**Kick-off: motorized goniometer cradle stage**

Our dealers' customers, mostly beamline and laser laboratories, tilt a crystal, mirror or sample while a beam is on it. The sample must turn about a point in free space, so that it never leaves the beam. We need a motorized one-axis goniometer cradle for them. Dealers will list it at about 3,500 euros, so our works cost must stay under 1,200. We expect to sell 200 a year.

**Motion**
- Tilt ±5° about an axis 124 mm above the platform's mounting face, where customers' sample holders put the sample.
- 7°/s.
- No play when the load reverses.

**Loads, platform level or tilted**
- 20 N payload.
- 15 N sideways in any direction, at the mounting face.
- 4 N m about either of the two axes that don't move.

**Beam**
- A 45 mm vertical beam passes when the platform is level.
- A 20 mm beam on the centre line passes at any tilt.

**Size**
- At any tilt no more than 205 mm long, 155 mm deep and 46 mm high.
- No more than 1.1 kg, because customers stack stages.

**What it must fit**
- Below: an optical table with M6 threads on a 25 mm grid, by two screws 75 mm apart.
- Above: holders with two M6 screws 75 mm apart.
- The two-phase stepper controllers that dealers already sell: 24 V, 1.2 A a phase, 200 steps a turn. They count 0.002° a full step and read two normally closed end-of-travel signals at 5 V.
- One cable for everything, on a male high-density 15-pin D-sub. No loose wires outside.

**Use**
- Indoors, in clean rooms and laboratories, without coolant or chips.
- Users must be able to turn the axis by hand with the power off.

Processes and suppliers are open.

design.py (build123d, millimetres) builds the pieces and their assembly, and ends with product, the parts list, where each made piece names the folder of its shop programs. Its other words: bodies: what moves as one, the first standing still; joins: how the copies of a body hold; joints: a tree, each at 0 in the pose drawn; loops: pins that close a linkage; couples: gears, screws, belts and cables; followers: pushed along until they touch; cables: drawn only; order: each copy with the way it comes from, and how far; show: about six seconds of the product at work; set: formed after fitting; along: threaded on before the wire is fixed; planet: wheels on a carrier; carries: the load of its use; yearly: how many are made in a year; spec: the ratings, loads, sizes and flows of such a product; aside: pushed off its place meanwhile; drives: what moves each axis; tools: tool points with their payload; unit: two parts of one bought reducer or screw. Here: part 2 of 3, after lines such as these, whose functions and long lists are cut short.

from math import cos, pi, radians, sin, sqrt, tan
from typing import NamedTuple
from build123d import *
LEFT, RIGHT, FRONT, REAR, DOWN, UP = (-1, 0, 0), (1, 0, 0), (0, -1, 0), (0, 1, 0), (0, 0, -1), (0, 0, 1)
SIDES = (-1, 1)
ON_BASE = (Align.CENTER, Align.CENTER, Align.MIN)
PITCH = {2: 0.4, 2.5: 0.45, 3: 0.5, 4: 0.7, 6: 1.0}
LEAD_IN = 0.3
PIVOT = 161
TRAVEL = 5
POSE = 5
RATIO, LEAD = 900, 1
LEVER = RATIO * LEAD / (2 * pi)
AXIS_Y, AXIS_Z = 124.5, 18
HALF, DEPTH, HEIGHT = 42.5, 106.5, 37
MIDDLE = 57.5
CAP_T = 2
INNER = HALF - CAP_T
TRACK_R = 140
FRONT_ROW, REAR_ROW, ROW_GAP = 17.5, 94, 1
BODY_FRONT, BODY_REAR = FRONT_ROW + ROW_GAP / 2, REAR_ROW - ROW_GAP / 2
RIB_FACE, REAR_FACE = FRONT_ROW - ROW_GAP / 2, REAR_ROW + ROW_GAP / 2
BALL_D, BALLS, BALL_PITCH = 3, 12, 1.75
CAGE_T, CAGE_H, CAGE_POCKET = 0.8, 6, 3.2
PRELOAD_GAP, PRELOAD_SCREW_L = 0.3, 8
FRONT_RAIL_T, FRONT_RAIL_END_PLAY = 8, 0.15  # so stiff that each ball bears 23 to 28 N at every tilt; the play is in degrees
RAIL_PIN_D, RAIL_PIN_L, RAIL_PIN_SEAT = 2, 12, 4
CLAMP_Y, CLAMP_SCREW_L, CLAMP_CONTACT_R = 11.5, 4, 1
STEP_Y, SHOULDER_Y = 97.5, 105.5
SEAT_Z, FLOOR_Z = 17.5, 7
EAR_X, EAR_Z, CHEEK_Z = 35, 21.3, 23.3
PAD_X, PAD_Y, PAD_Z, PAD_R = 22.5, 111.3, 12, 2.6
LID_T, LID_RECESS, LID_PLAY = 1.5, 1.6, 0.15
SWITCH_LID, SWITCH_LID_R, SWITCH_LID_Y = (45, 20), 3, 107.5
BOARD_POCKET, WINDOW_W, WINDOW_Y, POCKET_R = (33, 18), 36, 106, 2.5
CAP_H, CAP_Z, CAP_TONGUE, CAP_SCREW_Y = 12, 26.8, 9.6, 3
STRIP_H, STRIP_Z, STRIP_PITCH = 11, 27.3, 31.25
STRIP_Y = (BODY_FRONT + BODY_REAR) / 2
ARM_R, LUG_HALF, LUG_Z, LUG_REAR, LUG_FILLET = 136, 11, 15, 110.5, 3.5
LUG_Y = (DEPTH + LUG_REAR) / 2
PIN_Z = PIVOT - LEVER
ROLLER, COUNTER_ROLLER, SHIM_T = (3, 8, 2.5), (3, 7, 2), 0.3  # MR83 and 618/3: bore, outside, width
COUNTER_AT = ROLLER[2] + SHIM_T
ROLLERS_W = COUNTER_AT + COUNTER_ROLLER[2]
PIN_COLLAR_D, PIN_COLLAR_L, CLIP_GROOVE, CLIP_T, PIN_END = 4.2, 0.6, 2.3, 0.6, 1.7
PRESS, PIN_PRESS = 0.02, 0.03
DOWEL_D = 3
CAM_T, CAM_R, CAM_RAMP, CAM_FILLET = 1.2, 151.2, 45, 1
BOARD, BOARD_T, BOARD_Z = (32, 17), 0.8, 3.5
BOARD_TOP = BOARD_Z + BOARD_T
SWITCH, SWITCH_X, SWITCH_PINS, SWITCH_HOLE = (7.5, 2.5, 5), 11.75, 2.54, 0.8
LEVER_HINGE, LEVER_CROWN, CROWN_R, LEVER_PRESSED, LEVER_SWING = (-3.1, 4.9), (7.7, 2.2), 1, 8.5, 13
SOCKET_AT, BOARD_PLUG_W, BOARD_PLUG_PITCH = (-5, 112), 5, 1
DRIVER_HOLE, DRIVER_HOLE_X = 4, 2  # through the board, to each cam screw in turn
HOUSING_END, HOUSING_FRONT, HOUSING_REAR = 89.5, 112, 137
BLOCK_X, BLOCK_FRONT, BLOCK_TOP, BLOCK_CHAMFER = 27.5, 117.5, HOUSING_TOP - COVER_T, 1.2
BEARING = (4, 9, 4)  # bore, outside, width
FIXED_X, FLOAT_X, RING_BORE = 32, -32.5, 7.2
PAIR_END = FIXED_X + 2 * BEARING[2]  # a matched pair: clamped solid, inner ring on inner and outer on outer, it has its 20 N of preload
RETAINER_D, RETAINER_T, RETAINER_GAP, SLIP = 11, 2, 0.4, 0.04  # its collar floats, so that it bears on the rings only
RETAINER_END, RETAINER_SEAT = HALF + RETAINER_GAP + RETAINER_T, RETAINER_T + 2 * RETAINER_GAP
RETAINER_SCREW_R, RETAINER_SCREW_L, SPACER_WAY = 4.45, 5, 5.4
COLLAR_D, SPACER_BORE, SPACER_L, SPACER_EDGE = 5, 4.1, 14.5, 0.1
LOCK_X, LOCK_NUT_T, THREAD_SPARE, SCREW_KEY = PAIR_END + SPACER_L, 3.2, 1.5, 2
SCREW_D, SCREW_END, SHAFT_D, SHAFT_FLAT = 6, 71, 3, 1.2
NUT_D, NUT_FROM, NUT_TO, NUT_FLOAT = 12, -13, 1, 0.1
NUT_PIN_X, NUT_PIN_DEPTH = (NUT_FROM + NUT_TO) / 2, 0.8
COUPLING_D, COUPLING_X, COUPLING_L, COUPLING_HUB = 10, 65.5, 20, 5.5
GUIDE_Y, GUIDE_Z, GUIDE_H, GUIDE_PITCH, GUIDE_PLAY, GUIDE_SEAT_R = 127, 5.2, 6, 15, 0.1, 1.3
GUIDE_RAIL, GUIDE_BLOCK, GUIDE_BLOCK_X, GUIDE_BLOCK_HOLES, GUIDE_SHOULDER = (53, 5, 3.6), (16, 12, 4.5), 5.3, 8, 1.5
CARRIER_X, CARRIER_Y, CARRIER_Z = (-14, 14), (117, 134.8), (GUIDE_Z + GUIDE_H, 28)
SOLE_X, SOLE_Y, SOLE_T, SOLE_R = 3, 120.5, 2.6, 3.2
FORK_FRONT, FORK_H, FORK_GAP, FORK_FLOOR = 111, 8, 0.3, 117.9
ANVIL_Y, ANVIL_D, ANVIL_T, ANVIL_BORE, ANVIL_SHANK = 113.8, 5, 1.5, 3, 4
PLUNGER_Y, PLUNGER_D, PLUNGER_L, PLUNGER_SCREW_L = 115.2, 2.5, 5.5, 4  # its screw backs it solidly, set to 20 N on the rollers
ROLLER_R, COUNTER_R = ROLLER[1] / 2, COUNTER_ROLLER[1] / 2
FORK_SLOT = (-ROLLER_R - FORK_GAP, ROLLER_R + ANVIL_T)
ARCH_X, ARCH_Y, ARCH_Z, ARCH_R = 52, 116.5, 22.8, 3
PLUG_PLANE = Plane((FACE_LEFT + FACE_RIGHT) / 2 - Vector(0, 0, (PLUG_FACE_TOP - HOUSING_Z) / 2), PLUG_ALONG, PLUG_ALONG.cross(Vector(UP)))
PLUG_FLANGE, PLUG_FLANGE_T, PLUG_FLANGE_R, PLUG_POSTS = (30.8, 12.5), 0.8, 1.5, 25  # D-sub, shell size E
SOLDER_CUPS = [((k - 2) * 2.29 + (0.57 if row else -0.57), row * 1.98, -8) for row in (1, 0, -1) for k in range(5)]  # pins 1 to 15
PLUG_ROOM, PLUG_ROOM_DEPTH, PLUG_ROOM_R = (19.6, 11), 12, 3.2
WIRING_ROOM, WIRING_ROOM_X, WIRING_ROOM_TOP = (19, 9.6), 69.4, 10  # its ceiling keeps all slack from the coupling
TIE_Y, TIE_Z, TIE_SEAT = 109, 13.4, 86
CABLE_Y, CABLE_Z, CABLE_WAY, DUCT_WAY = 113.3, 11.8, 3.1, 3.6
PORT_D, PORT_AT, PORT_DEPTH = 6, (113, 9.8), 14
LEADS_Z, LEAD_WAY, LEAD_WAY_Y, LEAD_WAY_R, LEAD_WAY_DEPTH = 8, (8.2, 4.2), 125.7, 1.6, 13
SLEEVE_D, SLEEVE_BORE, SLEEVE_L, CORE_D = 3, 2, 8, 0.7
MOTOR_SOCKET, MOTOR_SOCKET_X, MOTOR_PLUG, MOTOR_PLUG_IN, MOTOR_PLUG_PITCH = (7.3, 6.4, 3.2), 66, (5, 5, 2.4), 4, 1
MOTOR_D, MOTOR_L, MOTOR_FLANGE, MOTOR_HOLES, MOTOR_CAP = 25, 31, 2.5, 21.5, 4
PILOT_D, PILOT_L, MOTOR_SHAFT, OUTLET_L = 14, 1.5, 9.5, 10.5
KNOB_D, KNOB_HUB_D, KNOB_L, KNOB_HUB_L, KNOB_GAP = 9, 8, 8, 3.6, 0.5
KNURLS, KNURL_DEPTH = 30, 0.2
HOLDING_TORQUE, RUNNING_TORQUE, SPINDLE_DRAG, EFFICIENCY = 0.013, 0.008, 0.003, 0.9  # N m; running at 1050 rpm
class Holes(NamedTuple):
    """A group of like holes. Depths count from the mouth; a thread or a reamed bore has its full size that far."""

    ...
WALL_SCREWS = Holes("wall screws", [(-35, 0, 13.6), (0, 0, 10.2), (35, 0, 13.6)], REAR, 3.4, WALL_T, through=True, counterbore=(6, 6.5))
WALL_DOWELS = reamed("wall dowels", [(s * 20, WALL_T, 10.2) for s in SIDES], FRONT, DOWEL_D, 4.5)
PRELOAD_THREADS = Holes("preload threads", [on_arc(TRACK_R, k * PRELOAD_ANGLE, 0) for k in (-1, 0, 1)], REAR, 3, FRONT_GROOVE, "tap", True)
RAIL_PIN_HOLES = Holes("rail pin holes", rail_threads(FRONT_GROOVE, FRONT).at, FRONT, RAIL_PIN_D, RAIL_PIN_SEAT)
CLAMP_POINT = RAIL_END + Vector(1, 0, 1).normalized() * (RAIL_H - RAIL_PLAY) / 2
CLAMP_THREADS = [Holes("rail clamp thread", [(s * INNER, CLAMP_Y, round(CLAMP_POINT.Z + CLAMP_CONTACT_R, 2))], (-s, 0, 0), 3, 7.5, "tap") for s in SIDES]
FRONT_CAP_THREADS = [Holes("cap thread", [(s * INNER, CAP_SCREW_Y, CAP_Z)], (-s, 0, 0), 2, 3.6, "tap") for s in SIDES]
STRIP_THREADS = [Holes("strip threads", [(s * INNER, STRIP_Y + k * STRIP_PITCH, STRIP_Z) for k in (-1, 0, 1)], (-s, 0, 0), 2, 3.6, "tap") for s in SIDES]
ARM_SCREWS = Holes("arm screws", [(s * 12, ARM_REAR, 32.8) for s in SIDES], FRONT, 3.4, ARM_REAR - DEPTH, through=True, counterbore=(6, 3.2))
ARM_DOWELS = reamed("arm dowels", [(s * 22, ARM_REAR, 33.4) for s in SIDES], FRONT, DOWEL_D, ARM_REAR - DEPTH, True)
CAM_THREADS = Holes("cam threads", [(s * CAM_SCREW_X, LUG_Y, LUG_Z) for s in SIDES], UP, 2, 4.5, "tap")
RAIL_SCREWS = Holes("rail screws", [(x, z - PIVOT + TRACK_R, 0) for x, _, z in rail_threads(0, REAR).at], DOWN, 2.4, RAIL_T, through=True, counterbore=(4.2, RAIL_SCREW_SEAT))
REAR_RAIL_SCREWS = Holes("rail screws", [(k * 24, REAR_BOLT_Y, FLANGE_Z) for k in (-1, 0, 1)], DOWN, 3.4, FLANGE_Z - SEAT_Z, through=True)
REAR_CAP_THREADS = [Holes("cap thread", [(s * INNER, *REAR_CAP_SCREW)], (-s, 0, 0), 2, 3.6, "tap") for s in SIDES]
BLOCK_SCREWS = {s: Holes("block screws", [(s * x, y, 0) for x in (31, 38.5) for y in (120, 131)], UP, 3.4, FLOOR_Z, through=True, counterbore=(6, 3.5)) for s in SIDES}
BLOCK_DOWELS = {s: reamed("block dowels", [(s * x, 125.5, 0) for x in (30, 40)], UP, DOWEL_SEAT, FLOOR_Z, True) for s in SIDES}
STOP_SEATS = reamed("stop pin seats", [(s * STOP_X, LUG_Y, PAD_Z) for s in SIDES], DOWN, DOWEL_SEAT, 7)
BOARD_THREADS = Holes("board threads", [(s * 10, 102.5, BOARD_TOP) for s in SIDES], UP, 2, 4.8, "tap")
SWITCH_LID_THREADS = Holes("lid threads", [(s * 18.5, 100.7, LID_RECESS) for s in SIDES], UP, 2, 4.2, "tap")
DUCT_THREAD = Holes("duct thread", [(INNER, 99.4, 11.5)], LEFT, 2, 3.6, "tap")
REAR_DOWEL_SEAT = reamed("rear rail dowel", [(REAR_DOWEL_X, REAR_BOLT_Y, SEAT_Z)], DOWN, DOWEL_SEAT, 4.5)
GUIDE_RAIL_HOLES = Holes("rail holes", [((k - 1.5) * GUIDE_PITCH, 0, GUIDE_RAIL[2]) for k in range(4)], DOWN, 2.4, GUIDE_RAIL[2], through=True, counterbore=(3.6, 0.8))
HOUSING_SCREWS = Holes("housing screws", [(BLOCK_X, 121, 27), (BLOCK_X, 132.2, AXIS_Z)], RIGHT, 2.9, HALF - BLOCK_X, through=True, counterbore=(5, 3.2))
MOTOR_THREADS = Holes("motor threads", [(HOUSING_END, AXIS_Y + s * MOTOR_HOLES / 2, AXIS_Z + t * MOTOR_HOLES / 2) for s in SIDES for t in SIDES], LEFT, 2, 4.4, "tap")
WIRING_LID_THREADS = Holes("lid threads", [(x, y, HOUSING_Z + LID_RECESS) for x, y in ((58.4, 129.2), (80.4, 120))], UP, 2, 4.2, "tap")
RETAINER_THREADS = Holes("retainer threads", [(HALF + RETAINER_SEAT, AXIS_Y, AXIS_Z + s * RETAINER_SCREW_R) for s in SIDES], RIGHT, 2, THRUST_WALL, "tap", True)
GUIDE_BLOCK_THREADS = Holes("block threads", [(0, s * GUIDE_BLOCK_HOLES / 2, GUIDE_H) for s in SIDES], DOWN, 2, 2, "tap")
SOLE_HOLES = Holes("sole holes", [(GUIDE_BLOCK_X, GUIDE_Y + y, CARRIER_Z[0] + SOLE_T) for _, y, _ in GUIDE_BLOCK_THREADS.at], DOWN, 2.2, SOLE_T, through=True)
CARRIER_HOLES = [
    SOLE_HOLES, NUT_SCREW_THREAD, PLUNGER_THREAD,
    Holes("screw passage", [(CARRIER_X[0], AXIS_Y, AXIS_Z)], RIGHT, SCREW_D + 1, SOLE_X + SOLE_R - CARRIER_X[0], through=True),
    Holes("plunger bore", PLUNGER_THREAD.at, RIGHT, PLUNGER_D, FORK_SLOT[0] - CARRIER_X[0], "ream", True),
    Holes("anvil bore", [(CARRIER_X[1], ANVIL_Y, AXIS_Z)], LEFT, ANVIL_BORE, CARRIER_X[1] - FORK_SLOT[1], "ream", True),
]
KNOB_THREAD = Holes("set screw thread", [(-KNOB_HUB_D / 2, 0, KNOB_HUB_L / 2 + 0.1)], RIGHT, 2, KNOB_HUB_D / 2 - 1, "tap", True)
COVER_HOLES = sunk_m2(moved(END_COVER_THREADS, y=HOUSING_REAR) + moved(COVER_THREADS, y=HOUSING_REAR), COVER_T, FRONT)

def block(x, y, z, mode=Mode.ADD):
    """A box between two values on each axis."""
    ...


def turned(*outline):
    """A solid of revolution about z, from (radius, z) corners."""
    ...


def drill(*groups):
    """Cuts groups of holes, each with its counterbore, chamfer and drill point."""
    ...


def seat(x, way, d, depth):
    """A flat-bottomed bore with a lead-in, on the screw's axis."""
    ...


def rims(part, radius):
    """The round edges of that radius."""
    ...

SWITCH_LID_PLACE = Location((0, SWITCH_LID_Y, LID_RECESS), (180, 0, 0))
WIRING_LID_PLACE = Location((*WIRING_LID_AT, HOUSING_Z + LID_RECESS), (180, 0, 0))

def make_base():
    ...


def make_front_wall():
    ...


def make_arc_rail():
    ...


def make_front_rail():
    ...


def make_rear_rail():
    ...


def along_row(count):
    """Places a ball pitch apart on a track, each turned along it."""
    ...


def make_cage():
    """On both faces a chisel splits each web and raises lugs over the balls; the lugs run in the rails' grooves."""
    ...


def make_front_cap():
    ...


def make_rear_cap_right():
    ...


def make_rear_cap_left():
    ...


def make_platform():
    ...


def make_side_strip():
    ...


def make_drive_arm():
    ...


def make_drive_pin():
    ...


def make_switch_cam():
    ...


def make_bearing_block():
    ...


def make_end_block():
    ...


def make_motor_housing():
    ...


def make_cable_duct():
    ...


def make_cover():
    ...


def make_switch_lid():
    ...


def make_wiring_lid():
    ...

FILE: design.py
def make_carrier():
    with BuildPart() as carrier:
        block(CARRIER_X, CARRIER_Y, CARRIER_Z)
        block(CARRIER_X, (GUIDE_Y + GUIDE_BLOCK[1] / 2, CARRIER_Y[1]), (CARRIER_Z[0] - GUIDE_SHOULDER, CARRIER_Z[0]))
        block(CARRIER_X, (FORK_FRONT, CARRIER_Y[0]), (AXIS_Z - FORK_H / 2, AXIS_Z + FORK_H / 2))
        block(FORK_SLOT, (FORK_FRONT, FORK_FLOOR), CARRIER_Z, Mode.SUBTRACT)
        chamfer(carrier.edges().filter_by(Axis.Z).group_by(Axis.Y)[0].sort_by(Axis.X)[1:3], LEAD_IN)
        with BuildSketch(Plane.XY.offset(CARRIER_Z[0] + SOLE_T)):
            with Locations((SOLE_X, SOLE_Y)):
                RectangleRounded(BLOCK_X, BLOCK_X, SOLE_R, align=Align.MIN)
        extrude(amount=CARRIER_Z[1], mode=Mode.SUBTRACT)
        seat(CARRIER_X[0], RIGHT, NUT_D + NUT_FLOAT, NUT_TO - CARRIER_X[0])
        drill(*CARRIER_HOLES)
    return carrier.part


def make_anvil():
    with BuildPart() as anvil:
        Cylinder(ANVIL_D / 2, ANVIL_T, align=ON_BASE)
        Cylinder((ANVIL_BORE + PRESS) / 2, ANVIL_T + ANVIL_SHANK, align=ON_BASE)
        chamfer([rims(anvil, ANVIL_D / 2)[0], rims(anvil, (ANVIL_BORE + PRESS) / 2)[-1]], LEAD_IN)
    return anvil.part


def sleeve(d, length, bore=0, edge=LEAD_IN):
    """A pin or ring on z = 0, chamfered at both ends."""
    with BuildPart() as body:
        Cylinder(d / 2, length, align=ON_BASE)
        if edge:
            chamfer(rims(body, d / 2), edge)
        if bore:
            Cylinder(bore / 2, length, align=ON_BASE, mode=Mode.SUBTRACT)
    return body.part


def make_plunger():
    return sleeve(PLUNGER_D - SLIP, PLUNGER_L)


def make_spacer():
    return sleeve(COLLAR_D, SPACER_L, SPACER_BORE, SPACER_EDGE)


def make_shim():
    return sleeve(PIN_COLLAR_D, SHIM_T, ROLLER[0] + 0.1, 0)


def make_retainer():
    """Pushed by two set screws, it clamps the bearings' outer rings; it also pilots the motor housing on their bore."""
    with BuildPart() as retainer:
        Cylinder((RETAINER_D - SLIP) / 2, RETAINER_T, align=ON_BASE)
        Cylinder((BEARING[1] - SLIP) / 2, RETAINER_END - PAIR_END, align=ON_BASE)
        chamfer([rims(retainer, (RETAINER_D - SLIP) / 2)[0], rims(retainer, (BEARING[1] - SLIP) / 2)[-1]], LEAD_IN)
        Hole(RING_BORE / 2)
    return retainer.part


def make_knob():
    with BuildPart() as knob:
        Cylinder(KNOB_HUB_D / 2, KNOB_HUB_L, align=ON_BASE)
        with Locations((0, 0, KNOB_HUB_L)):
            Cylinder(KNOB_D / 2, KNOB_L - KNOB_HUB_L, align=ON_BASE)
        chamfer([*rims(knob, KNOB_D / 2), rims(knob, KNOB_HUB_D / 2)[0]], LEAD_IN)
        Hole(SHAFT_D / 2)
        with BuildSketch(Plane.XY.offset(KNOB_HUB_L)):
            with PolarLocations(KNOB_D / 2 + KNURL_DEPTH, KNURLS):
                RegularPolygon(2 * KNURL_DEPTH, 4)
        extrude(amount=KNOB_L, mode=Mode.SUBTRACT)
        drill(KNOB_THREAD)
    return knob.part


def make_limit_board():
    with BuildPart() as board:
        with BuildSketch():
            RectangleRounded(*BOARD, POCKET_R)
            with Locations(*((x, y - SWITCH_LID_Y) for x, y, _ in BOARD_THREADS.at)):
                Circle(2.2 / 2, mode=Mode.SUBTRACT)
            with Locations(*((s * SWITCH_X, LUG_Y - SWITCH_LID_Y) for s in SIDES)), GridLocations(SWITCH_PINS, 0, 3, 1):
                Circle(SWITCH_HOLE / 2, mode=Mode.SUBTRACT)
            with Locations((DRIVER_HOLE_X, LUG_Y - SWITCH_LID_Y)):
                Circle(DRIVER_HOLE / 2, mode=Mode.SUBTRACT)
        extrude(amount=BOARD_T)
    return board.part


# Bought units. Those on the screw's axis have it along z, with their flats and set screws toward -x.


def shaft_flat(z0, z1):
    block((-SHAFT_D, -SHAFT_FLAT), (-SHAFT_D, SHAFT_D), (z0, z1), Mode.SUBTRACT)


def make_motor():
    with BuildPart() as motor:
        with BuildSketch():
            RectangleRounded(MOTOR_D, MOTOR_D, 0.8)
            with GridLocations(MOTOR_HOLES, MOTOR_HOLES, 2, 2):
                Circle(1.1, mode=Mode.SUBTRACT)
        extrude(amount=MOTOR_FLANGE)
        Cylinder(MOTOR_D / 2 - 0.05, MOTOR_L, align=ON_BASE)
        Cylinder((PILOT_D - SLIP) / 2, PILOT_L, rotation=(180, 0, 0), align=ON_BASE)
        chamfer([rims(motor, MOTOR_D / 2 - 0.05)[-1], rims(motor, (PILOT_D - SLIP) / 2)[0]], LEAD_IN)
        with BuildSketch(Plane.XY.offset(MOTOR_L - MOTOR_CAP)):  # seam of the rear cap
            Circle(MOTOR_D / 2)
            Circle(MOTOR_D / 2 - 0.3, mode=Mode.SUBTRACT)
        extrude(amount=0.25, mode=Mode.SUBTRACT)
        with Locations((0, 0, MOTOR_L)), PolarLocations(10.9, 2, 135):  # the cap's sunken screws
            Cylinder(1.1, 1.6, mode=Mode.SUBTRACT)
            Box(0.4, 1.8, 2.4, mode=Mode.SUBTRACT)
        with Locations((AXIS_Z - LEADS_Z, 0, -OUTLET_L)):  # the leads come out through the flange in a silicone sleeve, so that no wire runs outside
            Cylinder(SLEEVE_D / 2, OUTLET_L, align=ON_BASE)
            Cylinder(SLEEVE_BORE / 2, OUTLET_L + 2 * MOTOR_FLANGE, align=ON_BASE, mode=Mode.SUBTRACT)
        with Locations((0, 0, MOTOR_L / 2)):
            Cylinder(6.6, 15, mode=Mode.SUBTRACT)
        Hole(SHAFT_D / 2 + 0.02)
    return motor.part


def make_rotor():
    end = MOTOR_L + KNOB_GAP + KNOB_L - 0.5
    with BuildPart() as rotor:
        with Locations((0, 0, -MOTOR_SHAFT)):
            Cylinder(SHAFT_D / 2 - 0.005, MOTOR_SHAFT + end, align=ON_BASE)
        chamfer(rotor.edges().filter_by(GeomType.CIRCLE), 0.2)
        with Locations((0, 0, MOTOR_L / 2)):
            Cylinder(6.4, 14.9)
        shaft_flat(-MOTOR_SHAFT, -PILOT_L - 1)
        shaft_flat(MOTOR_L + KNOB_GAP, end)
    return rotor.part


def make_ball_screw():
    """6 x 1, bought with finished journals; z is the product's x."""
    steps = [(BEARING[0], FLOAT_X - 0.5, LOCK_X + LOCK_NUT_T + THREAD_SPARE), (COLLAR_D, FLOAT_X + BEARING[2], FIXED_X), (SCREW_D, -BLOCK_X, BLOCK_X), (SHAFT_D - 0.01, 0, SCREW_END)]
    with BuildPart() as screw:
        for d, start, end in steps:
            with Locations((0, 0, start)):
                Cylinder(d / 2, end - start, align=ON_BASE)
        journal = rims(screw, BEARING[0] / 2)
        chamfer([journal[0], journal[-1], screw.edges().sort_by(Axis.Z)[-1]], 0.35)
        shaft_flat(COUPLING_X - 1, SCREW_END)
        hex_socket(steps[0][1] + SCREW_KEY, SCREW_KEY, SCREW_KEY)
    return screw.part


def make_ball_nut():
    with BuildPart() as nut:
        with Locations((0, 0, NUT_FROM)):
            Cylinder(NUT_D / 2, NUT_TO - NUT_FROM, align=ON_BASE)
        chamfer(rims(nut, NUT_D / 2), LEAD_IN)
        Hole(SCREW_D / 2 + 0.02)
        drill(Holes("pin hole", [(-NUT_D / 2, 0, NUT_PIN_X)], RIGHT, 3.1, NUT_PIN_DEPTH, through=True))
    return nut.part


def guide_section(play=0):
    """The miniature rail's section, with a ball groove in each flank."""
    with BuildSketch(mode=Mode.PRIVATE) as section:
        with Locations((0, GUIDE_RAIL[2] / 2)):
            Rectangle(GUIDE_RAIL[1] + 2 * play, GUIDE_RAIL[2] + 2 * play)
        with Locations(*((s * GUIDE_RAIL[1] / 2, 2.5) for s in SIDES)):
            Circle(0.5 - play, mode=Mode.SUBTRACT)
    return Plane.YZ * section.sketch


def make_guide_rail():
    with BuildPart() as rail:
        extrude(guide_section(), GUIDE_RAIL[0] / 2, both=True)
        drill(GUIDE_RAIL_HOLES)
    return rail.part


def make_guide_block():
    with BuildPart() as guide_block:
        with Locations((0, 0, GUIDE_H - GUIDE_BLOCK[2])):
            Box(*GUIDE_BLOCK, align=ON_BASE)
        extrude(guide_section(0.02), GUIDE_BLOCK[0], both=True, mode=Mode.SUBTRACT)
        drill(GUIDE_BLOCK_THREADS)
    return guide_block.part


COUPLING_SCREWS = (COUPLING_HUB / 2, COUPLING_L - COUPLING_HUB / 2)


def make_coupling():
    folds = 6
    pitch = (COUPLING_L - 2 * COUPLING_HUB) / folds
    with BuildPart() as coupling:
        Cylinder(COUPLING_D / 2, COUPLING_L, align=ON_BASE)
        chamfer(rims(coupling, COUPLING_D / 2), LEAD_IN)
        with BuildSketch(*(Plane.XY.offset(COUPLING_HUB + (k + 0.25) * pitch) for k in range(folds))):
            Circle(COUPLING_D)
            Circle(3.5, mode=Mode.SUBTRACT)
        extrude(amount=pitch / 2, mode=Mode.SUBTRACT)
        with Locations((0, 0, COUPLING_L / 2)):
            Cylinder(3, folds * pitch, mode=Mode.SUBTRACT)
        Hole(SHAFT_D / 2)
        drill(Holes("set screws", [(-COUPLING_D / 2, 0, z) for z in COUPLING_SCREWS], RIGHT, 2.5, COUPLING_D / 2, "tap", True))
    return coupling.part


def make_inner_ring(size, shoulder):
    return sleeve(shoulder, size[2], size[0], 0)


def make_outer_ring(size, shoulder):
    return sleeve(size[1], size[2], shoulder + 0.3)


def d_outline(z, width, height, radius):
    """The D of a D-sub, wide side up."""
    with BuildSketch(Plane.XY.offset(z), mode=Mode.PRIVATE) as outline:
        Trapezoid(width, height, 80, rotation=180)
        fillet(outline.vertices(), radius)
    return outline.sketch


def make_plug_shell():
    with BuildPart() as shell:
        with BuildSketch():
            RectangleRounded(*PLUG_FLANGE, PLUG_FLANGE_R)
            with GridLocations(PLUG_POSTS, 0, 2, 1):
                Circle(1.55, mode=Mode.SUBTRACT)
        extrude(amount=-PLUG_FLANGE_T)
        extrude(d_outline(0, 18.7, 9.2, 2.9), 5.9, dir=UP)
        extrude(d_outline(0, 19.4, 10.2, 3.2), 4.5, dir=DOWN)
        extrude(d_outline(0, 17.75, 8.4, 2.5), 6, both=True, mode=Mode.SUBTRACT)
        with Locations((0, 4.6, 3)), GridLocations(4, 0, 3, 1):  # earthing dimples
            Box(1.8, 0.3, 2.2, mode=Mode.SUBTRACT)
    return shell.part


def make_plug_insert():
    with BuildPart() as insert:
        extrude(d_outline(0, 17.75, 8.4, 2.5), 5, dir=DOWN)
        with Locations(*SOLDER_CUPS):
            Cylinder(0.5, 13.2, align=ON_BASE)
        chamfer(insert.edges().group_by(Axis.Z)[-1], 0.25)
    return insert.part


def make_jack_post():
    with BuildPart() as post:
        with BuildSketch():
            RegularPolygon(2.4, 6, major_radius=False, rotation=30)
        extrude(amount=5.5)
        add(turned((0, 0), (3, 0), (3, 4.8), (2.3, 5.5), (0, 5.5)), mode=Mode.INTERSECT)
        Cylinder(1.5, 5.5, rotation=(180, 0, 0), align=ON_BASE)
        with Locations((0, 0, 5.5)):
            Hole(1.42, 4.5)  # 4-40 UNC
    return post.part


def make_limit_switch():
    with BuildPart() as switch:
        Box(*SWITCH, align=ON_BASE)
        block((LEVER_HINGE[0] - 0.35, SWITCH[0]), (-0.85, 0.85), (LEVER_HINGE[1] - 0.35, SWITCH[2]), Mode.SUBTRACT)
        with GridLocations(SWITCH_PINS, 0, 3, 1):
            Cylinder(0.3, 2, rotation=(180, 0, 0), align=ON_BASE)
    return switch.part


def make_switch_lever():
    x, z = LEVER_CROWN
    with BuildPart() as lever:
        with BuildSketch(Plane.XZ):
            Circle(0.3)
            Polygon((0, -0.1), (x, z - 0.75), (x, z - 0.55), (0, 0.1), align=None)
            with Locations(LEVER_CROWN):
                Circle(CROWN_R)
        extrude(amount=0.8, both=True)
    return lever.part


def make_board_socket():
    with BuildPart() as socket:
        block((-1.7, 2.55), (-3, 3), (0, 2.9))
        block((-0.7, 2.55), (-2.5, 2.5), (0.4, 2.5), Mode.SUBTRACT)
    return socket.part


def make_board_plug():
    """JST SHR-04V-S, the kind without grip wings, so that it passes the motor housing's port."""
    width = (-BOARD_PLUG_W / 2, BOARD_PLUG_W / 2)
    with BuildPart() as plug:
        block((-0.7, 2.55), width, (0.4, 2.5))
        block((2.55, 4.3), width, (0.1, 2.9))
    return plug.part


def make_motor_plug():
    with BuildPart() as plug:
        with Locations((MOTOR_SOCKET[0] - MOTOR_PLUG_IN, 0, 0)):
            Box(*MOTOR_PLUG, align=(Align.MIN, Align.CENTER, Align.CENTER))
    return plug.part


def make_motor_socket():
    plug = make_motor_plug()
    with BuildPart() as socket:
        Box(*MOTOR_SOCKET, align=(Align.MIN, Align.CENTER, Align.CENTER))
        add(plug, mode=Mode.SUBTRACT)
    return socket.part


def make_cable_sleeve():
    return sleeve(SLEEVE_D, SLEEVE_L, SLEEVE_BORE, 0)  # slid on before the plug is crimped


# Standard parts

SOCKET_KEY = {2: 1.5, 2.5: 2, 3: 2.5}
CAP_HEAD = {2: 3.8, 2.5: 4.5, 3: 5.5}


def shank(d, length):
    tip = 0.12 * d
    return [(d / 2, tip - length), (d / 2 - tip, -length), (0, -length)]


def hex_socket(z, key, depth):
    with BuildSketch(Plane.XY.offset(z)) as hexagon:
        RegularPolygon(key / 2, 6, major_radius=False)
    extrude(hexagon.sketch, -depth, mode=Mode.SUBTRACT)


def cross_recess(z):
    with BuildSketch(Plane.XZ, Plane.YZ) as wings:
        Polygon((-0.35, z - 1.1), (0.35, z - 1.1), (1.05, z), (-1.05, z), align=None)
    extrude(wings.sketch, 0.22, both=True, mode=Mode.SUBTRACT)


def make_cap_screw(d, length):
    head = CAP_HEAD[d] / 2
    with BuildPart() as screw:
        add(turned((0, d), (head - 0.08 * d, d), (head, 0.9 * d), (head, 0), (d / 2, 0), *shank(d, length)))
        hex_socket(d, SOCKET_KEY[d], 0.55 * d)
    return screw.part


def make_countersunk_screw():
    with BuildPart() as screw:
        add(turned((0, 0), (1.9, 0), (1.9, -0.3), (1, -1.2), *shank(2, 5)))
        cross_recess(0)
    return screw.part


def make_pan_screw():
    with BuildPart() as screw:
        add(turned((0, 1.6), (1.2, 1.6), (1.75, 1.25), (2, 0.7), (2, 0), (1, 0), *shank(2, 5)))
        cross_recess(1.6)
    return screw.part


def make_low_screw(length):
    with BuildPart() as screw:
        add(turned((0, 0.6), (1.55, 0.6), (1.75, 0.4), (1.75, 0), (1, 0), *shank(2, length)))
        cross_recess(0.6)
    return screw.part


def make_set_screw(d, length, cone=False):
    point = [(d / 2, 3 * d / 8 - length), (d / 8, -length), (0, -length)] if cone else shank(d, length)
    with BuildPart() as screw:
        add(turned((0, 0), (d / 2, 0), *point))
        hex_socket(0, d / 2, min(0.39 * length, 2))
    return screw.part


def make_dowel(length):
    return sleeve(DOWEL_D, length)


def make_spring_pin():
    return sleeve(RAIL_PIN_D + 2 * PRESS, RAIL_PIN_L, 1.2, 0.2)  # as fitted, without its slit


def make_lock_nut():
    with BuildPart() as nut:
        with BuildSketch():
            RegularPolygon(3.5, 6, major_radius=False)
            Circle(2, mode=Mode.SUBTRACT)
        extrude(amount=LOCK_NUT_T)
    return nut.part


def make_clip():
    with BuildPart() as clip:
        with BuildSketch():
            Circle(3)
            Circle(CLIP_GROOVE / 2, mode=Mode.SUBTRACT)
            Rectangle(3, 1.9, align=(Align.MIN, Align.CENTER), mode=Mode.SUBTRACT)
        extrude(amount=CLIP_T)
    return clip.part


def make_ball():
    with BuildPart() as ball:
        Sphere(BALL_D / 2)
    return ball.part


# Places


def swung(angle):
    return Pos(0, 0, PIVOT) * Rot(0, angle, 0) * Pos(0, 0, -PIVOT)


def along_x(x, y=AXIS_Y, z=AXIS_Z, way=1):
    return Location((x, y, z), (0, 90 * way, 0))


def on_track(y, way):
    """The middle of a ball track, facing that way."""
    return Plane((0, y, PIVOT - TRACK_R), x_dir=(-way[1], 0, 0), z_dir=way).location


def on_side(side, y, z, way=1):
    """A plate let into the left or right side, its x toward the rear (way 1) or the front."""
    return Plane((side * INNER, y, z), x_dir=(0, way, 0), z_dir=(side, 0, 0)).location


CRADLE, CAGES = swung(POSE), swung(POSE / 2)
STROKE = LEVER * sin(radians(TRAVEL))
SLIDE = Pos(-LEVER * sin(radians(POSE)), 0, 0)
RAILS = [CRADLE * on_track(BODY_FRONT, FRONT), CRADLE * on_track(BODY_REAR, REAR)]
ROWS = [CAGES * on_track(y, FRONT) for y in (FRONT_ROW, REAR_ROW)]
PIN = CRADLE * Location((0, LUG_REAR, PIN_Z), (-90, 0, 0))
ROLLER_PLACE = PIN * Pos(0, 0, PIN_COLLAR_L)
COUNTER_PLACE = ROLLER_PLACE * Pos(0, 0, COUNTER_AT)
THRUST_PAIR = [along_x(FIXED_X + k * BEARING[2]) for k in range(2)]
GUIDE = Pos(0, GUIDE_Y, GUIDE_Z)
KNOB_PLACE = along_x(HOUSING_END + MOTOR_L + KNOB_GAP)
SWITCHES = [Location((s * SWITCH_X, LUG_Y, BOARD_TOP), (0, 0, 90 - 90 * s)) for s in SIDES]
LEVERS = [p * Location((LEVER_HINGE[0], 0, LEVER_HINGE[1]), (0, a, 0)) for p, a in zip(SWITCHES, (LEVER_PRESSED, 0))]
CLAMP_SCREW_END = CLAMP_POINT.X - CLAMP_CONTACT_R + 3 / 8 + CLAMP_SCREW_L  # its cone lies on the rail
MOTOR_SOCKET_PLACE = Pos(MOTOR_SOCKET_X, AXIS_Y, WIRING_ROOM_TOP - MOTOR_SOCKET[2] / 2)

if __name__ == "__main__":
    rail, cage, ball = make_arc_rail(), make_cage(), make_ball()
    sunk, pan, m2x5, m3x8 = make_countersunk_screw(), make_pan_screw(), make_cap_screw(2, 5), make_cap_screw(3, 8)
    assembly = Compound(children=[
        Location() * make_base(),  # Base-1
        Location() * make_front_wall(),  # Front wall-1
        *[p * make_cap_screw(3, 12) for p in WALL_SCREWS.seats()],  # Wall screw
        *[p * make_dowel(8) for p in WALL_DOWELS.seats(-4)],  # Wall dowel
        *[p * make_set_screw(3, PRELOAD_SCREW_L) for p in PRELOAD_THREADS.seats(PRELOAD_SCREW_L - RIB_FACE + FRONT_RAIL_T)],  # Preload screw
        *[p * make_spring_pin() for p in RAIL_PIN_HOLES.seats(-RAIL_PIN_SEAT)],  # Rail pin
        on_track(RIB_FACE, REAR) * make_front_rail(),  # Front rail-1
        *[h.seats(CLAMP_SCREW_END - INNER)[0] * make_set_screw(3, CLAMP_SCREW_L, cone=True) for h in CLAMP_THREADS],  # Rail clamp screw
        *[p * rail for p in RAILS],  # Arc rail
        *[p * q * m2x5 for p in RAILS for q in RAIL_SCREWS.seats()],  # Rail screw
        Location() * make_rear_rail(),  # Rear rail-1
        *[p * m3x8 for p in REAR_RAIL_SCREWS.seats()],  # Rear rail screw
        REAR_DOWEL_SEAT.seats(-REAR_DOWEL_SEAT.depth)[0] * make_dowel(8),  # Rear rail dowel-1
        *[p * Pos(0, 0, -CAGE_T / 2) * cage for p in ROWS],  # Cage
        *[p * q * ball for p in ROWS for q in along_row(BALLS)],  # Ball
        *[on_side(s, 0, CAP_Z) * make_front_cap() for s in SIDES],  # Front cap
        on_side(-1, SHOULDER_Y, EAR_Z, -1) * make_rear_cap_left(),  # Rear cap left-1
        on_side(1, SHOULDER_Y, EAR_Z) * make_rear_cap_right(),  # Rear cap right-1
        *[h.seats(CAP_T)[0] * sunk for h in FRONT_CAP_THREADS + REAR_CAP_THREADS],  # End cap screw
        *[p * make_dowel(14) for p in STOP_SEATS.seats(-STOP_SEATS.depth)],  # Stop pin
        CRADLE * make_platform(),  # Platform-1
        *[CRADLE * on_side(s, STRIP_Y, STRIP_Z) * make_side_strip() for s in SIDES],  # Side strip
        *[CRADLE * p * sunk for h in STRIP_THREADS for p in h.seats(CAP_T)],  # Strip screw
        CRADLE * make_drive_arm(),  # Drive arm-1
        *[CRADLE * p * m3x8 for p in ARM_SCREWS.seats()],  # Arm screw

        *[CRADLE * p * make_dowel(10) for p in ARM_DOWELS.seats(-10.5)],  # Arm dowel
        PIN * make_drive_pin(),  # Drive pin-1
        ROLLER_PLACE * make_inner_ring(ROLLER, 4.3),  # Roller inner ring-1
        ROLLER_PLACE * make_outer_ring(ROLLER, 4.3),  # Roller outer ring-1
        ROLLER_PLACE * Pos(0, 0, ROLLER[2]) * make_shim(),  # Shim-1
        COUNTER_PLACE * make_inner_ring(COUNTER_ROLLER, 4.3),  # Counter roller inner ring-1
        COUNTER_PLACE * make_outer_ring(COUNTER_ROLLER, 4.3),  # Counter roller outer ring-1
        ROLLER_PLACE * Pos(0, 0, ROLLERS_W) * make_clip(),  # Roller clip-1
        *[CRADLE * Location((0, LUG_Y, 0), (0, 0, 90 - 90 * s)) * make_switch_cam() for s in SIDES],  # Switch cam
        *[CRADLE * p * pan for p in CAM_THREADS.seats(CAM_T)],  # Cam screw
        Location() * make_bearing_block(),  # Bearing block-1
        Location() * make_end_block(),  # End block-1
        *[p * m3x8 for s in SIDES for p in BLOCK_SCREWS[s].seats()],  # Block screw
        *[p * make_dowel(10) for s in SIDES for p in BLOCK_DOWELS[s].seats(-10.4)],  # Block dowel
        Location() * make_motor_housing(),  # Motor housing-1
        *[p * make_cap_screw(2.5, 16) for p in HOUSING_SCREWS.seats()],  # Housing screw
        Location() * make_cable_duct(),  # Cable duct-1
        DUCT_THREAD.seats(CAP_T)[0] * sunk,  # Duct screw-1
        along_x(TIE_SEAT, TIE_Y, TIE_Z) * make_cap_screw(3, 50),  # Tie screw-1
        *[p * make_inner_ring(BEARING, 5.6) for p in THRUST_PAIR],  # Thrust inner ring
        *[p * make_outer_ring(BEARING, 5.6) for p in THRUST_PAIR],  # Thrust outer ring
        along_x(FLOAT_X) * make_inner_ring(BEARING, 5.6),  # Bearing inner ring-1
        along_x(FLOAT_X) * make_outer_ring(BEARING, 5.6),  # Bearing outer ring-1
        along_x(RETAINER_END, way=-1) * make_retainer(),  # Retainer-1
        *[along_x(RETAINER_END + RETAINER_SCREW_L, y, z) * make_set_screw(2, RETAINER_SCREW_L) for _, y, z in RETAINER_THREADS.at],  # Retainer screw
        along_x(0) * make_ball_screw(),  # Ball screw-1
        along_x(PAIR_END) * make_spacer(),  # Spacer-1
        along_x(LOCK_X) * make_lock_nut(),  # Lock nut-1
        GUIDE * make_guide_rail(),  # Guide rail-1
        *[GUIDE * p * make_low_screw(6) for p in GUIDE_RAIL_HOLES.seats()],  # Guide rail screw
        SLIDE * GUIDE * Pos(GUIDE_BLOCK_X, 0, 0) * make_guide_block(),  # Guide block-1
        SLIDE * make_carrier(),  # Carrier-1
        *[SLIDE * p * make_low_screw(4) for p in SOLE_HOLES.seats()],  # Carrier screw
        SLIDE * along_x(0) * make_ball_nut(),  # Ball nut-1
        SLIDE * Pos(NUT_PIN_X, AXIS_Y, AXIS_Z + NUT_D / 2 - NUT_PIN_DEPTH + 4) * make_set_screw(3, 4),  # Nut screw-1
        SLIDE * along_x(ROLLER_R, ANVIL_Y) * make_anvil(),  # Anvil-1
        SLIDE * along_x(-COUNTER_R, PLUNGER_Y, way=-1) * make_plunger(),  # Plunger-1
        SLIDE * along_x(-COUNTER_R - PLUNGER_L - PLUNGER_SCREW_L, PLUNGER_Y, way=-1) * make_set_screw(3, PLUNGER_SCREW_L),  # Plunger screw-1
        along_x(COUPLING_X) * make_coupling(),  # Coupling-1
        *[Pos(COUPLING_X + z, AXIS_Y, AXIS_Z + SHAFT_FLAT + 3) * make_set_screw(2.5, 3) for z in COUPLING_SCREWS],  # Coupling screw
        along_x(HOUSING_END) * make_motor(),  # Motor-1
        along_x(HOUSING_END) * make_rotor(),  # Rotor-1
        *[p * make_cap_screw(2, 6) for p in MOTOR_THREADS.seats(MOTOR_FLANGE)],  # Motor screw
        KNOB_PLACE * make_knob(),  # Knob-1
        KNOB_PLACE * KNOB_THREAD.seats(SHAFT_FLAT + 2.5 - KNOB_HUB_D / 2)[0] * make_set_screw(2, 2.5),  # Knob screw-1
        PLUG_PLANE.location * make_plug_shell(),  # Plug shell-1
        PLUG_PLANE.location * make_plug_insert(),  # Plug insert-1
        *[PLUG_PLANE.location * Pos(s * PLUG_POSTS / 2, 0) * make_jack_post() for s in SIDES],  # Jack post
        Pos(0, SWITCH_LID_Y, BOARD_Z) * make_limit_board(),  # Limit board-1
        *[p * pan for p in BOARD_THREADS.seats(BOARD_T)],  # Board screw
        *[p * make_limit_switch() for p in SWITCHES],  # Limit switch
        *[p * make_switch_lever() for p in LEVERS],  # Switch lever
        Pos(*SOCKET_AT, BOARD_TOP) * make_board_socket(),  # Board socket-1
        Pos(*SOCKET_AT, BOARD_TOP) * make_board_plug(),  # Board plug-1
        along_x(EAR_X - 1, CABLE_Y, CABLE_Z) * make_cable_sleeve(),  # Cable sleeve-1
        MOTOR_SOCKET_PLACE * make_motor_socket(),  # Motor socket-1
        MOTOR_SOCKET_PLACE * make_motor_plug(),  # Motor plug-1
        SWITCH_LID_PLACE * make_switch_lid(),  # Switch lid-1
        WIRING_LID_PLACE * make_wiring_lid(),  # Wiring lid-1
        *[p * sunk for p in SWITCH_LID_THREADS.seats(LID_T) + WIRING_LID_THREADS.seats(LID_T)],  # Lid screw
        Location() * make_cover(),  # Cover-1
        *[p * sunk for p in COVER_HOLES.seats()],  # Cover screw
    ])


def copies(name, last, first=1):
    return [f"{name}-{k}" for k in range(first, last + 1)]


def made(material, finish, *names):
    return {name: {"folder": name.lower().replace(" ", "_"), "material": material, "finish": finish} for name in names}


def thread(male, d, start, end, pitch=None):
    return {"male": male, "d": d, "pitch": pitch or PITCH[d], "from": start, "to": end}


def bearing(name, bought, grams):
    return {f"{name} {ring} ring": {"bought": bought, "material": "hardened steel", "finish": "steel", "grams": grams * share} for ring, share in (("inner", 0.25), ("outer", 0.75))}


def put(names, way=None, travel=20):
    step = {"put": [names] if isinstance(names, str) else names}
    return {**step, "from": list(way), "travel": travel} if way else step


def tilted(way):
    return Vector(way).rotate(Axis.Y, POSE)


def point(place, *at):
    return list((place * Pos(*at)).position)


def core(colour, *stations):
    """One wire, through (point, direction) stations."""
    return {"d": CORE_D, "finish": f"{colour} plastic", "through": [["frame", list(at), list(way)] for at, way in stations]}


def to_cup(pin, x, y):
    """The last stations of a wire: at that place in the tunnel, and on a solder cup of the D-sub."""
    return [(point(PLUG_PLANE.location, *at), PLUG_OUT) for at in ((x, y, -PLUG_ROOM_DEPTH - 2), SOLDER_CUPS[pin - 1])]


def motor_wires(k, colour, pin):
    """The motor's lead to its plug, and the harness's wire from the socket on."""
    (side, up), way = LAY[k], (k - 1.5) * MOTOR_PLUG_PITCH
    plug_end, turn = MOTOR_SOCKET[0] - MOTOR_PLUG_IN + MOTOR_PLUG[0], 2.2 + 0.8 * k
    lead = core(colour, *(((x, AXIS_Y + side, LEADS_Z + up), LEFT) for x in (HOUSING_END + MOTOR_FLANGE, HOUSING_END - OUTLET_L)), (point(MOTOR_SOCKET_PLACE, plug_end, way, 0), LEFT))
    return lead, core(colour, (point(MOTOR_SOCKET_PLACE, 0, way, 0), LEFT), (point(MOTOR_SOCKET_PLACE, -turn, way - turn, 0), FRONT), *to_cup(pin, -1.5 - side, up - 2))


def limit_wire(k, colour, pin):
    """From contact k + 1 of the board's plug to its pin of the D-sub."""
    side, up = LAY[k]
    contact = (SOCKET_AT[0] + 4.3, SOCKET_AT[1] + (k - 1.5) * BOARD_PLUG_PITCH, BOARD_TOP + 1.6)
    return core(colour, (contact, RIGHT), *(((x, y + side, z + up), RIGHT) for x, y, z in LIMIT_RUN), *to_cup(pin, side - 4.5, up))


LAY = [(s * 0.4, t * 0.4) for s in SIDES for t in (1, -1)]
LIMIT_RUN = [(PAD_X, CABLE_Y, FLOOR_Z + 2), *((x, CABLE_Y, CABLE_Z) for x in (EAR_X - PAD_R, ARCH_X)), (62, PORT_AT[0], 8.8)]
BLACK = "#3b3836 anodised aluminium"
STEPPER = "two-phase stepper motor 25 mm, 200 steps, 24 V 1.2 A, 13 mNm, shaft at both ends, made with its leads out through the flange"
BALL_SCREW = "miniature ball screw 6 x 1 with preloaded cylindrical nut 12 x 14"
LINEAR_GUIDE = "miniature linear guide MGN5C, light preload, rail 53 long"
DUPLEX = "angular contact ball bearing 4 x 9 x 4, one of a matched back-to-back pair, preload 20 N"
MICRO_MATE = "Samtec Micro Mate wire-to-wire connector, pitch 1, 4 ways, keyed, 2 A"
D_SUB = "D-sub connector HD15 male, solder cups, 3 A"
MICROSWITCH = "ultra-miniature limit switch with simulated roller lever, normally closed, 30 V 0.5 A"
JST = "JST SH connector SM04B-SRSS-TB with SHR-04V-S, 4 ways, keyed, 1 A"
COUNTERSUNK = {"bought": "cross-recessed countersunk screw ISO 7046 M2x5", "material": "stainless steel 304", "finish": "stainless steel", "grams": 0.14, "threads": [thread(True, 2, [0, 0, -1.2], [0, 0, -5])]}
ROLLER_AT = point(ROLLER_PLACE, 0, 0, ROLLER[2] / 2)
RATED, PEAK = (round(torque * RATIO * EFFICIENCY, 1) for torque in (RUNNING_TORQUE - SPINDLE_DRAG, HOLDING_TORQUE))
PLUG_OUT = list(PLUG_PLANE.z_dir)
TILT_RANGE = [-TRAVEL - POSE, TRAVEL - POSE]  # the working range; limit switches and hard stops lie beyond it
CAGE_RANGE = [angle / 2 for angle in TILT_RANGE]

product = {
    "name": "Motorized goniometer cradle",
    "yearly": 200,
    "pieces": {
        **made("aluminium 6061-T6", BLACK, "Base", "Front wall", "Platform", "Drive arm", "Bearing block", "End block", "Motor housing", "Cable duct", "Carrier", "Switch cam"),
        **made("aluminium 5052-H32", BLACK, "Front cap", "Rear cap left", "Rear cap right", "Side strip", "Cover", "Switch lid", "Wiring lid"),
        **made("bearing steel 100Cr6", "bright steel", "Arc rail", "Front rail", "Rear rail", "Anvil", "Plunger"),
        **made("stainless steel 303", "stainless steel", "Retainer", "Spacer", "Knob"),
        **made("alloy steel 42CrMo4", "bright steel", "Drive pin"),
        **made("stainless steel 304", "stainless steel", "Shim"),
        "Cage": {"folder": "cage", "material": "brass C260", "finish": "brass", "set": True},
        **made("FR4", "green", "Limit board"),
        "Motor": {"bought": STEPPER, "finish": "#332f2e paint", "material": "steel", "grams": 54},
        "Rotor": {"bought": STEPPER, "finish": "stainless steel", "material": "steel", "grams": 16},
        "Ball screw": {"bought": BALL_SCREW, "finish": "bright steel", "material": "hardened steel", "grams": 17, "threads": [thread(True, 4, [0, 0, LOCK_X - THREAD_SPARE], [0, 0, LOCK_X + LOCK_NUT_T + THREAD_SPARE], 0.5)]},
        "Ball nut": {"bought": BALL_SCREW, "finish": "bright steel", "material": "hardened steel", "grams": 9},
        "Guide rail": {"bought": LINEAR_GUIDE, "finish": "bright steel", "material": "hardened steel", "grams": 7},
        "Guide block": {"bought": LINEAR_GUIDE, "finish": "bright steel", "material": "hardened steel", "grams": 5, "threads": [thread(False, 2, list(p), [*p[:2], GUIDE_H - GUIDE_BLOCK_THREADS.depth]) for p in GUIDE_BLOCK_THREADS.at]},
        "Coupling": {"bought": "bellows coupling 10 x 20, bores 3, 0.1 Nm", "finish": "stainless steel", "material": "stainless steel", "grams": 5, "threads": [thread(False, 2.5, [-COUPLING_D / 2, 0, z], [-SHAFT_FLAT, 0, z]) for z in COUPLING_SCREWS]},
        "Plug shell": {"bought": D_SUB, "finish": "nickel", "material": "steel", "grams": 3},
        "Plug insert": {"bought": D_SUB, "finish": "gold", "material": "PBT-GF30 V0", "grams": 3},
        "Jack post": {"bought": "D-sub jack screw, 4-40 UNC inside, M3 stud", "finish": "nickel", "material": "brass", "grams": 1, "threads": [thread(True, 3, [0, 0, 0], [0, 0, -5.5])]},
        "Limit switch": {"bought": MICROSWITCH, "finish": "black plastic", "material": "PBT-GF30", "grams": 0.25},
        "Switch lever": {"bought": MICROSWITCH, "finish": "stainless steel", "material": "stainless steel", "grams": 0.04},
        "Board socket": {"bought": JST, "finish": "white plastic", "material": "PA6", "grams": 0.1},
        "Board plug": {"bought": JST, "finish": "white plastic", "material": "PA6", "grams": 0.1},
        **{name: {"bought": MICRO_MATE, "finish": "white plastic", "material": "PA6", "grams": 0.2} for name in ("Motor socket", "Motor plug")},
        "Cable sleeve": {"bought": f"silicone sleeving {SLEEVE_BORE} x {SLEEVE_D}, {SLEEVE_L} long", "finish": "black rubber", "material": "silicone"},
        **{name: {"bought": "BEARING 684"} for name in ("Bearing inner ring", "Bearing outer ring")},
        **bearing("Thrust", DUPLEX, 1),
        **bearing("Roller", "ball bearing MR83, 3 x 8 x 2.5", 0.6),
        **bearing("Counter roller", "ball bearing 618/3, 3 x 7 x 2", 0.3),
        **{name: {"bought": f"cross-recessed low head screw for miniature guides M2x{length}", "material": "stainless steel 304", "finish": "stainless steel", "grams": 0.15,
                  "threads": [thread(True, 2, [0, 0, 0], [0, 0, -length])]} for name, length in (("Guide rail screw", 6), ("Carrier screw", 4))},
        **{name: COUNTERSUNK for name in ("End cap screw", "Strip screw", "Duct screw", "Lid screw", "Cover screw")},
        **{name: {"bought": "ISO7045 M2x5"} for name in ("Cam screw", "Board screw")},
        **{name: {"bought": "ISO4762 M3x8"} for name in ("Arm screw", "Block screw", "Rear rail screw")},
        **{name: {"bought": "ISO2338 3x10"} for name in ("Arm dowel", "Block dowel")},
        "Rail screw": {"bought": "ISO4762 M2x5"},
        "Motor screw": {"bought": "ISO4762 M2x6", "finish": "stainless steel"},
        **{name: {"bought": "ISO2338 3x8"} for name in ("Wall dowel", "Rear rail dowel")},
        "Stop pin": {"bought": "hardened dowel pin ISO 8734 3 m6 x 14", "material": "hardened steel", "finish": "bright steel", "grams": 0.77},
        "Rail pin": {"bought": "slotted spring pin ISO 8752 2 x 12", "material": "spring steel", "finish": "blackened steel", "grams": 0.18},
        "Wall screw": {"bought": "ISO4762 M3x12", "finish": "blackened steel"},
        "Housing screw": {"bought": "ISO4762 M2.5x16"},
        "Tie screw": {"bought": "ISO4762 M3x50", "finish": "blackened steel"},
        "Preload screw": {"bought": "ISO4026 M3x8", "finish": "blackened steel"},
        "Rail clamp screw": {"bought": "cone point set screw ISO 4027 M3x4", "material": "hardened steel", "finish": "blackened steel", "grams": 0.15, "threads": [thread(True, 3, [0, 0, 0], [0, 0, 1.2 - CLAMP_SCREW_L])]},
        **{name: {"bought": "ISO4026 M3x4"} for name in ("Plunger screw", "Nut screw")},
        "Retainer screw": {"bought": "ISO4026 M2x5"},
        "Coupling screw": {"bought": "ISO4026 M2.5x3"},
        "Knob screw": {"bought": "ISO4026 M2x2.5", "finish": "stainless steel"},
        "Lock nut": {"bought": "ISO4032 M4x0.5"},
        "Roller clip": {"bought": "DIN6799 2.3"},
        "Ball": {"bought": "BALL 3"},
    },
    "bodies": {
        "frame": ["Base-1"],
        "cradle": ["Platform-1", *copies("Arc rail", 2), *copies("Rail screw", 4), *copies("Side strip", 2), *copies("Strip screw", 6), "Drive arm-1", *copies("Arm screw", 2),
                   *copies("Arm dowel", 2), "Drive pin-1", "Roller inner ring-1", "Shim-1", "Counter roller inner ring-1", "Roller clip-1", *copies("Switch cam", 2), *copies("Cam screw", 2)],
        "front cage": ["Cage-1", *copies("Ball", BALLS)],
        "rear cage": ["Cage-2", *copies("Ball", 2 * BALLS, BALLS + 1)],
        "roller": ["Roller outer ring-1"],
        "counter roller": ["Counter roller outer ring-1"],
        "carrier": ["Carrier-1", "Guide block-1", *copies("Carrier screw", 2), "Ball nut-1", "Nut screw-1", "Anvil-1", "Plunger-1", "Plunger screw-1"],
        "spindle": ["Ball screw-1", *copies("Thrust inner ring", 2), "Bearing inner ring-1", "Spacer-1", "Lock nut-1", "Coupling-1", *copies("Coupling screw", 2), "Rotor-1", "Knob-1", "Knob screw-1"],
        "left lever": ["Switch lever-1"],
        "right lever": ["Switch lever-2"],
    },
    "joins": [
        *[[pin, "Base-1", "press"] for pin in copies("Stop pin", 2) + copies("Wall dowel", 2) + copies("Block dowel", 4) + ["Rear rail dowel-1"]],
        *[[pin, "Platform-1", "press"] for pin in copies("Arm dowel", 2)],
        ["Anvil-1", "Carrier-1", "press"],
        ["Ball nut-1", "Carrier-1", "glue"],  # retaining compound, wicked in once the screw runs freely in both bearings; its set screw follows when that has cured
        ["Motor socket-1", "Motor housing-1", "glue"],  # adhesive tape
        ["Cable sleeve-1", "Base-1", "glue"],  # a bead of silicone, which relieves the lead of strain and peels off for service
        # Thread locker that a key or spanner undoes, not a lasting glue
        *[[screw, "Front wall-1", "glue"] for screw in copies("Preload screw", 3) + copies("Rail clamp screw", 2)],
        *[[screw, "Motor housing-1", "glue"] for screw in copies("Retainer screw", 2)],
        *[[screw, "Coupling-1", "glue"] for screw in copies("Coupling screw", 2)],
        *[[screw, "Carrier-1", "glue"] for screw in ("Plunger screw-1", "Nut screw-1")],
        ["Lock nut-1", "Ball screw-1", "glue"],
        ["Knob screw-1", "Knob-1", "glue"],
        *[[pin, "Front wall-1", "press"] for pin in copies("Rail pin", 2)],
        ["Drive pin-1", "Drive arm-1", "press"],
        ["Bearing inner ring-1", "Ball screw-1", "press"],  # a k5 journal, drawn at its nominal size
        *[[part, "Limit board-1", "solder"] for part in ("Limit switch-1", "Limit switch-2", "Board socket-1")],
    ],
    "joints": [
        {"name": "tilt", "type": "hinge", "on": "frame", "moves": "cradle", "at": [0, MIDDLE, PIVOT], "axis": REAR, "range": TILT_RANGE},
        {"name": "front cage", "type": "hinge", "on": "frame", "moves": "front cage", "at": [0, FRONT_ROW, PIVOT], "axis": REAR, "range": CAGE_RANGE},
        {"name": "rear cage", "type": "hinge", "on": "frame", "moves": "rear cage", "at": [0, REAR_ROW, PIVOT], "axis": REAR, "range": CAGE_RANGE},
        {"name": "roller", "type": "hinge", "on": "cradle", "moves": "roller", "at": ROLLER_AT, "axis": REAR},
        {"name": "counter roller", "type": "hinge", "on": "cradle", "moves": "counter roller", "at": point(COUNTER_PLACE, 0, 0, COUNTER_ROLLER[2] / 2), "axis": REAR},
        {"name": "feed", "type": "slide", "on": "frame", "moves": "carrier", "at": point(SLIDE, 0, AXIS_Y, AXIS_Z), "axis": RIGHT, "range": [0, 2 * STROKE]},
        {"name": "spindle", "type": "hinge", "on": "frame", "moves": "spindle", "at": [PAIR_END, AXIS_Y, AXIS_Z], "axis": RIGHT},
        {"name": "left limit", "type": "hinge", "on": "frame", "moves": "left lever", "at": point(LEVERS[0], 0, 0, 0), "axis": FRONT, "range": [-LEVER_PRESSED, LEVER_SWING - LEVER_PRESSED]},
        {"name": "right limit", "type": "hinge", "on": "frame", "moves": "right lever", "at": point(LEVERS[1], 0, 0, 0), "axis": REAR, "range": [0, LEVER_SWING]},
    ],
    "loops": [{"between": ["carrier", "roller"], "type": "slot", "at": ROLLER_AT, "axis": REAR, "along": UP}],
    "couples": [
        {"follows": "spindle", "drive": "feed", "ratio": -360 / LEAD, "between": ["Ball screw-1", "Ball nut-1"], "unit": True},
        {"follows": "front cage", "drive": "tilt", "ratio": 0.5, "between": ["Ball-6", "Arc rail-1"], "friction": True, "planet": True},
        {"follows": "rear cage", "drive": "tilt", "ratio": 0.5, "between": ["Ball-18", "Arc rail-2"], "friction": True, "planet": True},
    ],
    "followers": [
        {"joint": "left limit", "between": ["Switch lever-1", "Switch cam-1"], "toward": -1},
        {"joint": "right limit", "between": ["Switch lever-2", "Switch cam-2"], "toward": -1},
    ],
    "drives": [{"joint": "tilt", "by": ["Motor-1", "Rotor-1"], "rated": RATED, "peak": PEAK, "speed": 7, "brake": False}],
    "tools": [{"on": "Platform-1", "at": point(CRADLE, 0, MIDDLE, HEIGHT), "payload_kg": 2}],
    "carries": [{"on": ["Platform-1"], "newtons": 20}],
    # Supply: the external controller, through the D-sub; its stop button cuts the motor rail.
    # Motor rail: 24 V chopped to 1.2 A a phase, from the controller's driver; four wires of AWG 28 to the motor's socket, phase A from pins 8 and 13, phase B from 7 and 12.
    # Logic rail: 5 V, 3 mA, to contacts 1 to 4 of the limit board's plug: left limit on pin 1, +5 V on pin 11, ground on pin 2, right limit on pin 6.
    # Each switch holds its signal to ground; open, or with a broken wire, it blocks that direction. No brake, encoder or fan.
    # The harness is soldered to the D-sub on the bench and ends in two keyed connectors; motor and board unplug behind their lids.
    "cables": [
        *[wire for k, lead in enumerate((("red", 8), ("yellow", 13), ("blue", 7), ("green", 12))) for wire in motor_wires(k, *lead)],
        *[limit_wire(k, *lead) for k, lead in enumerate((("white", 1), ("orange", 11), ("black", 2), ("grey", 6)))],
    ],
    "order": [
        put("Base-1"),
        put([*copies("Stop pin", 2), "Rear rail dowel-1"], UP),
        put(copies("Wall dowel", 2), FRONT),
        put("Rear rail-1", UP),
        put(copies("Rear rail screw", 3), UP, 25),
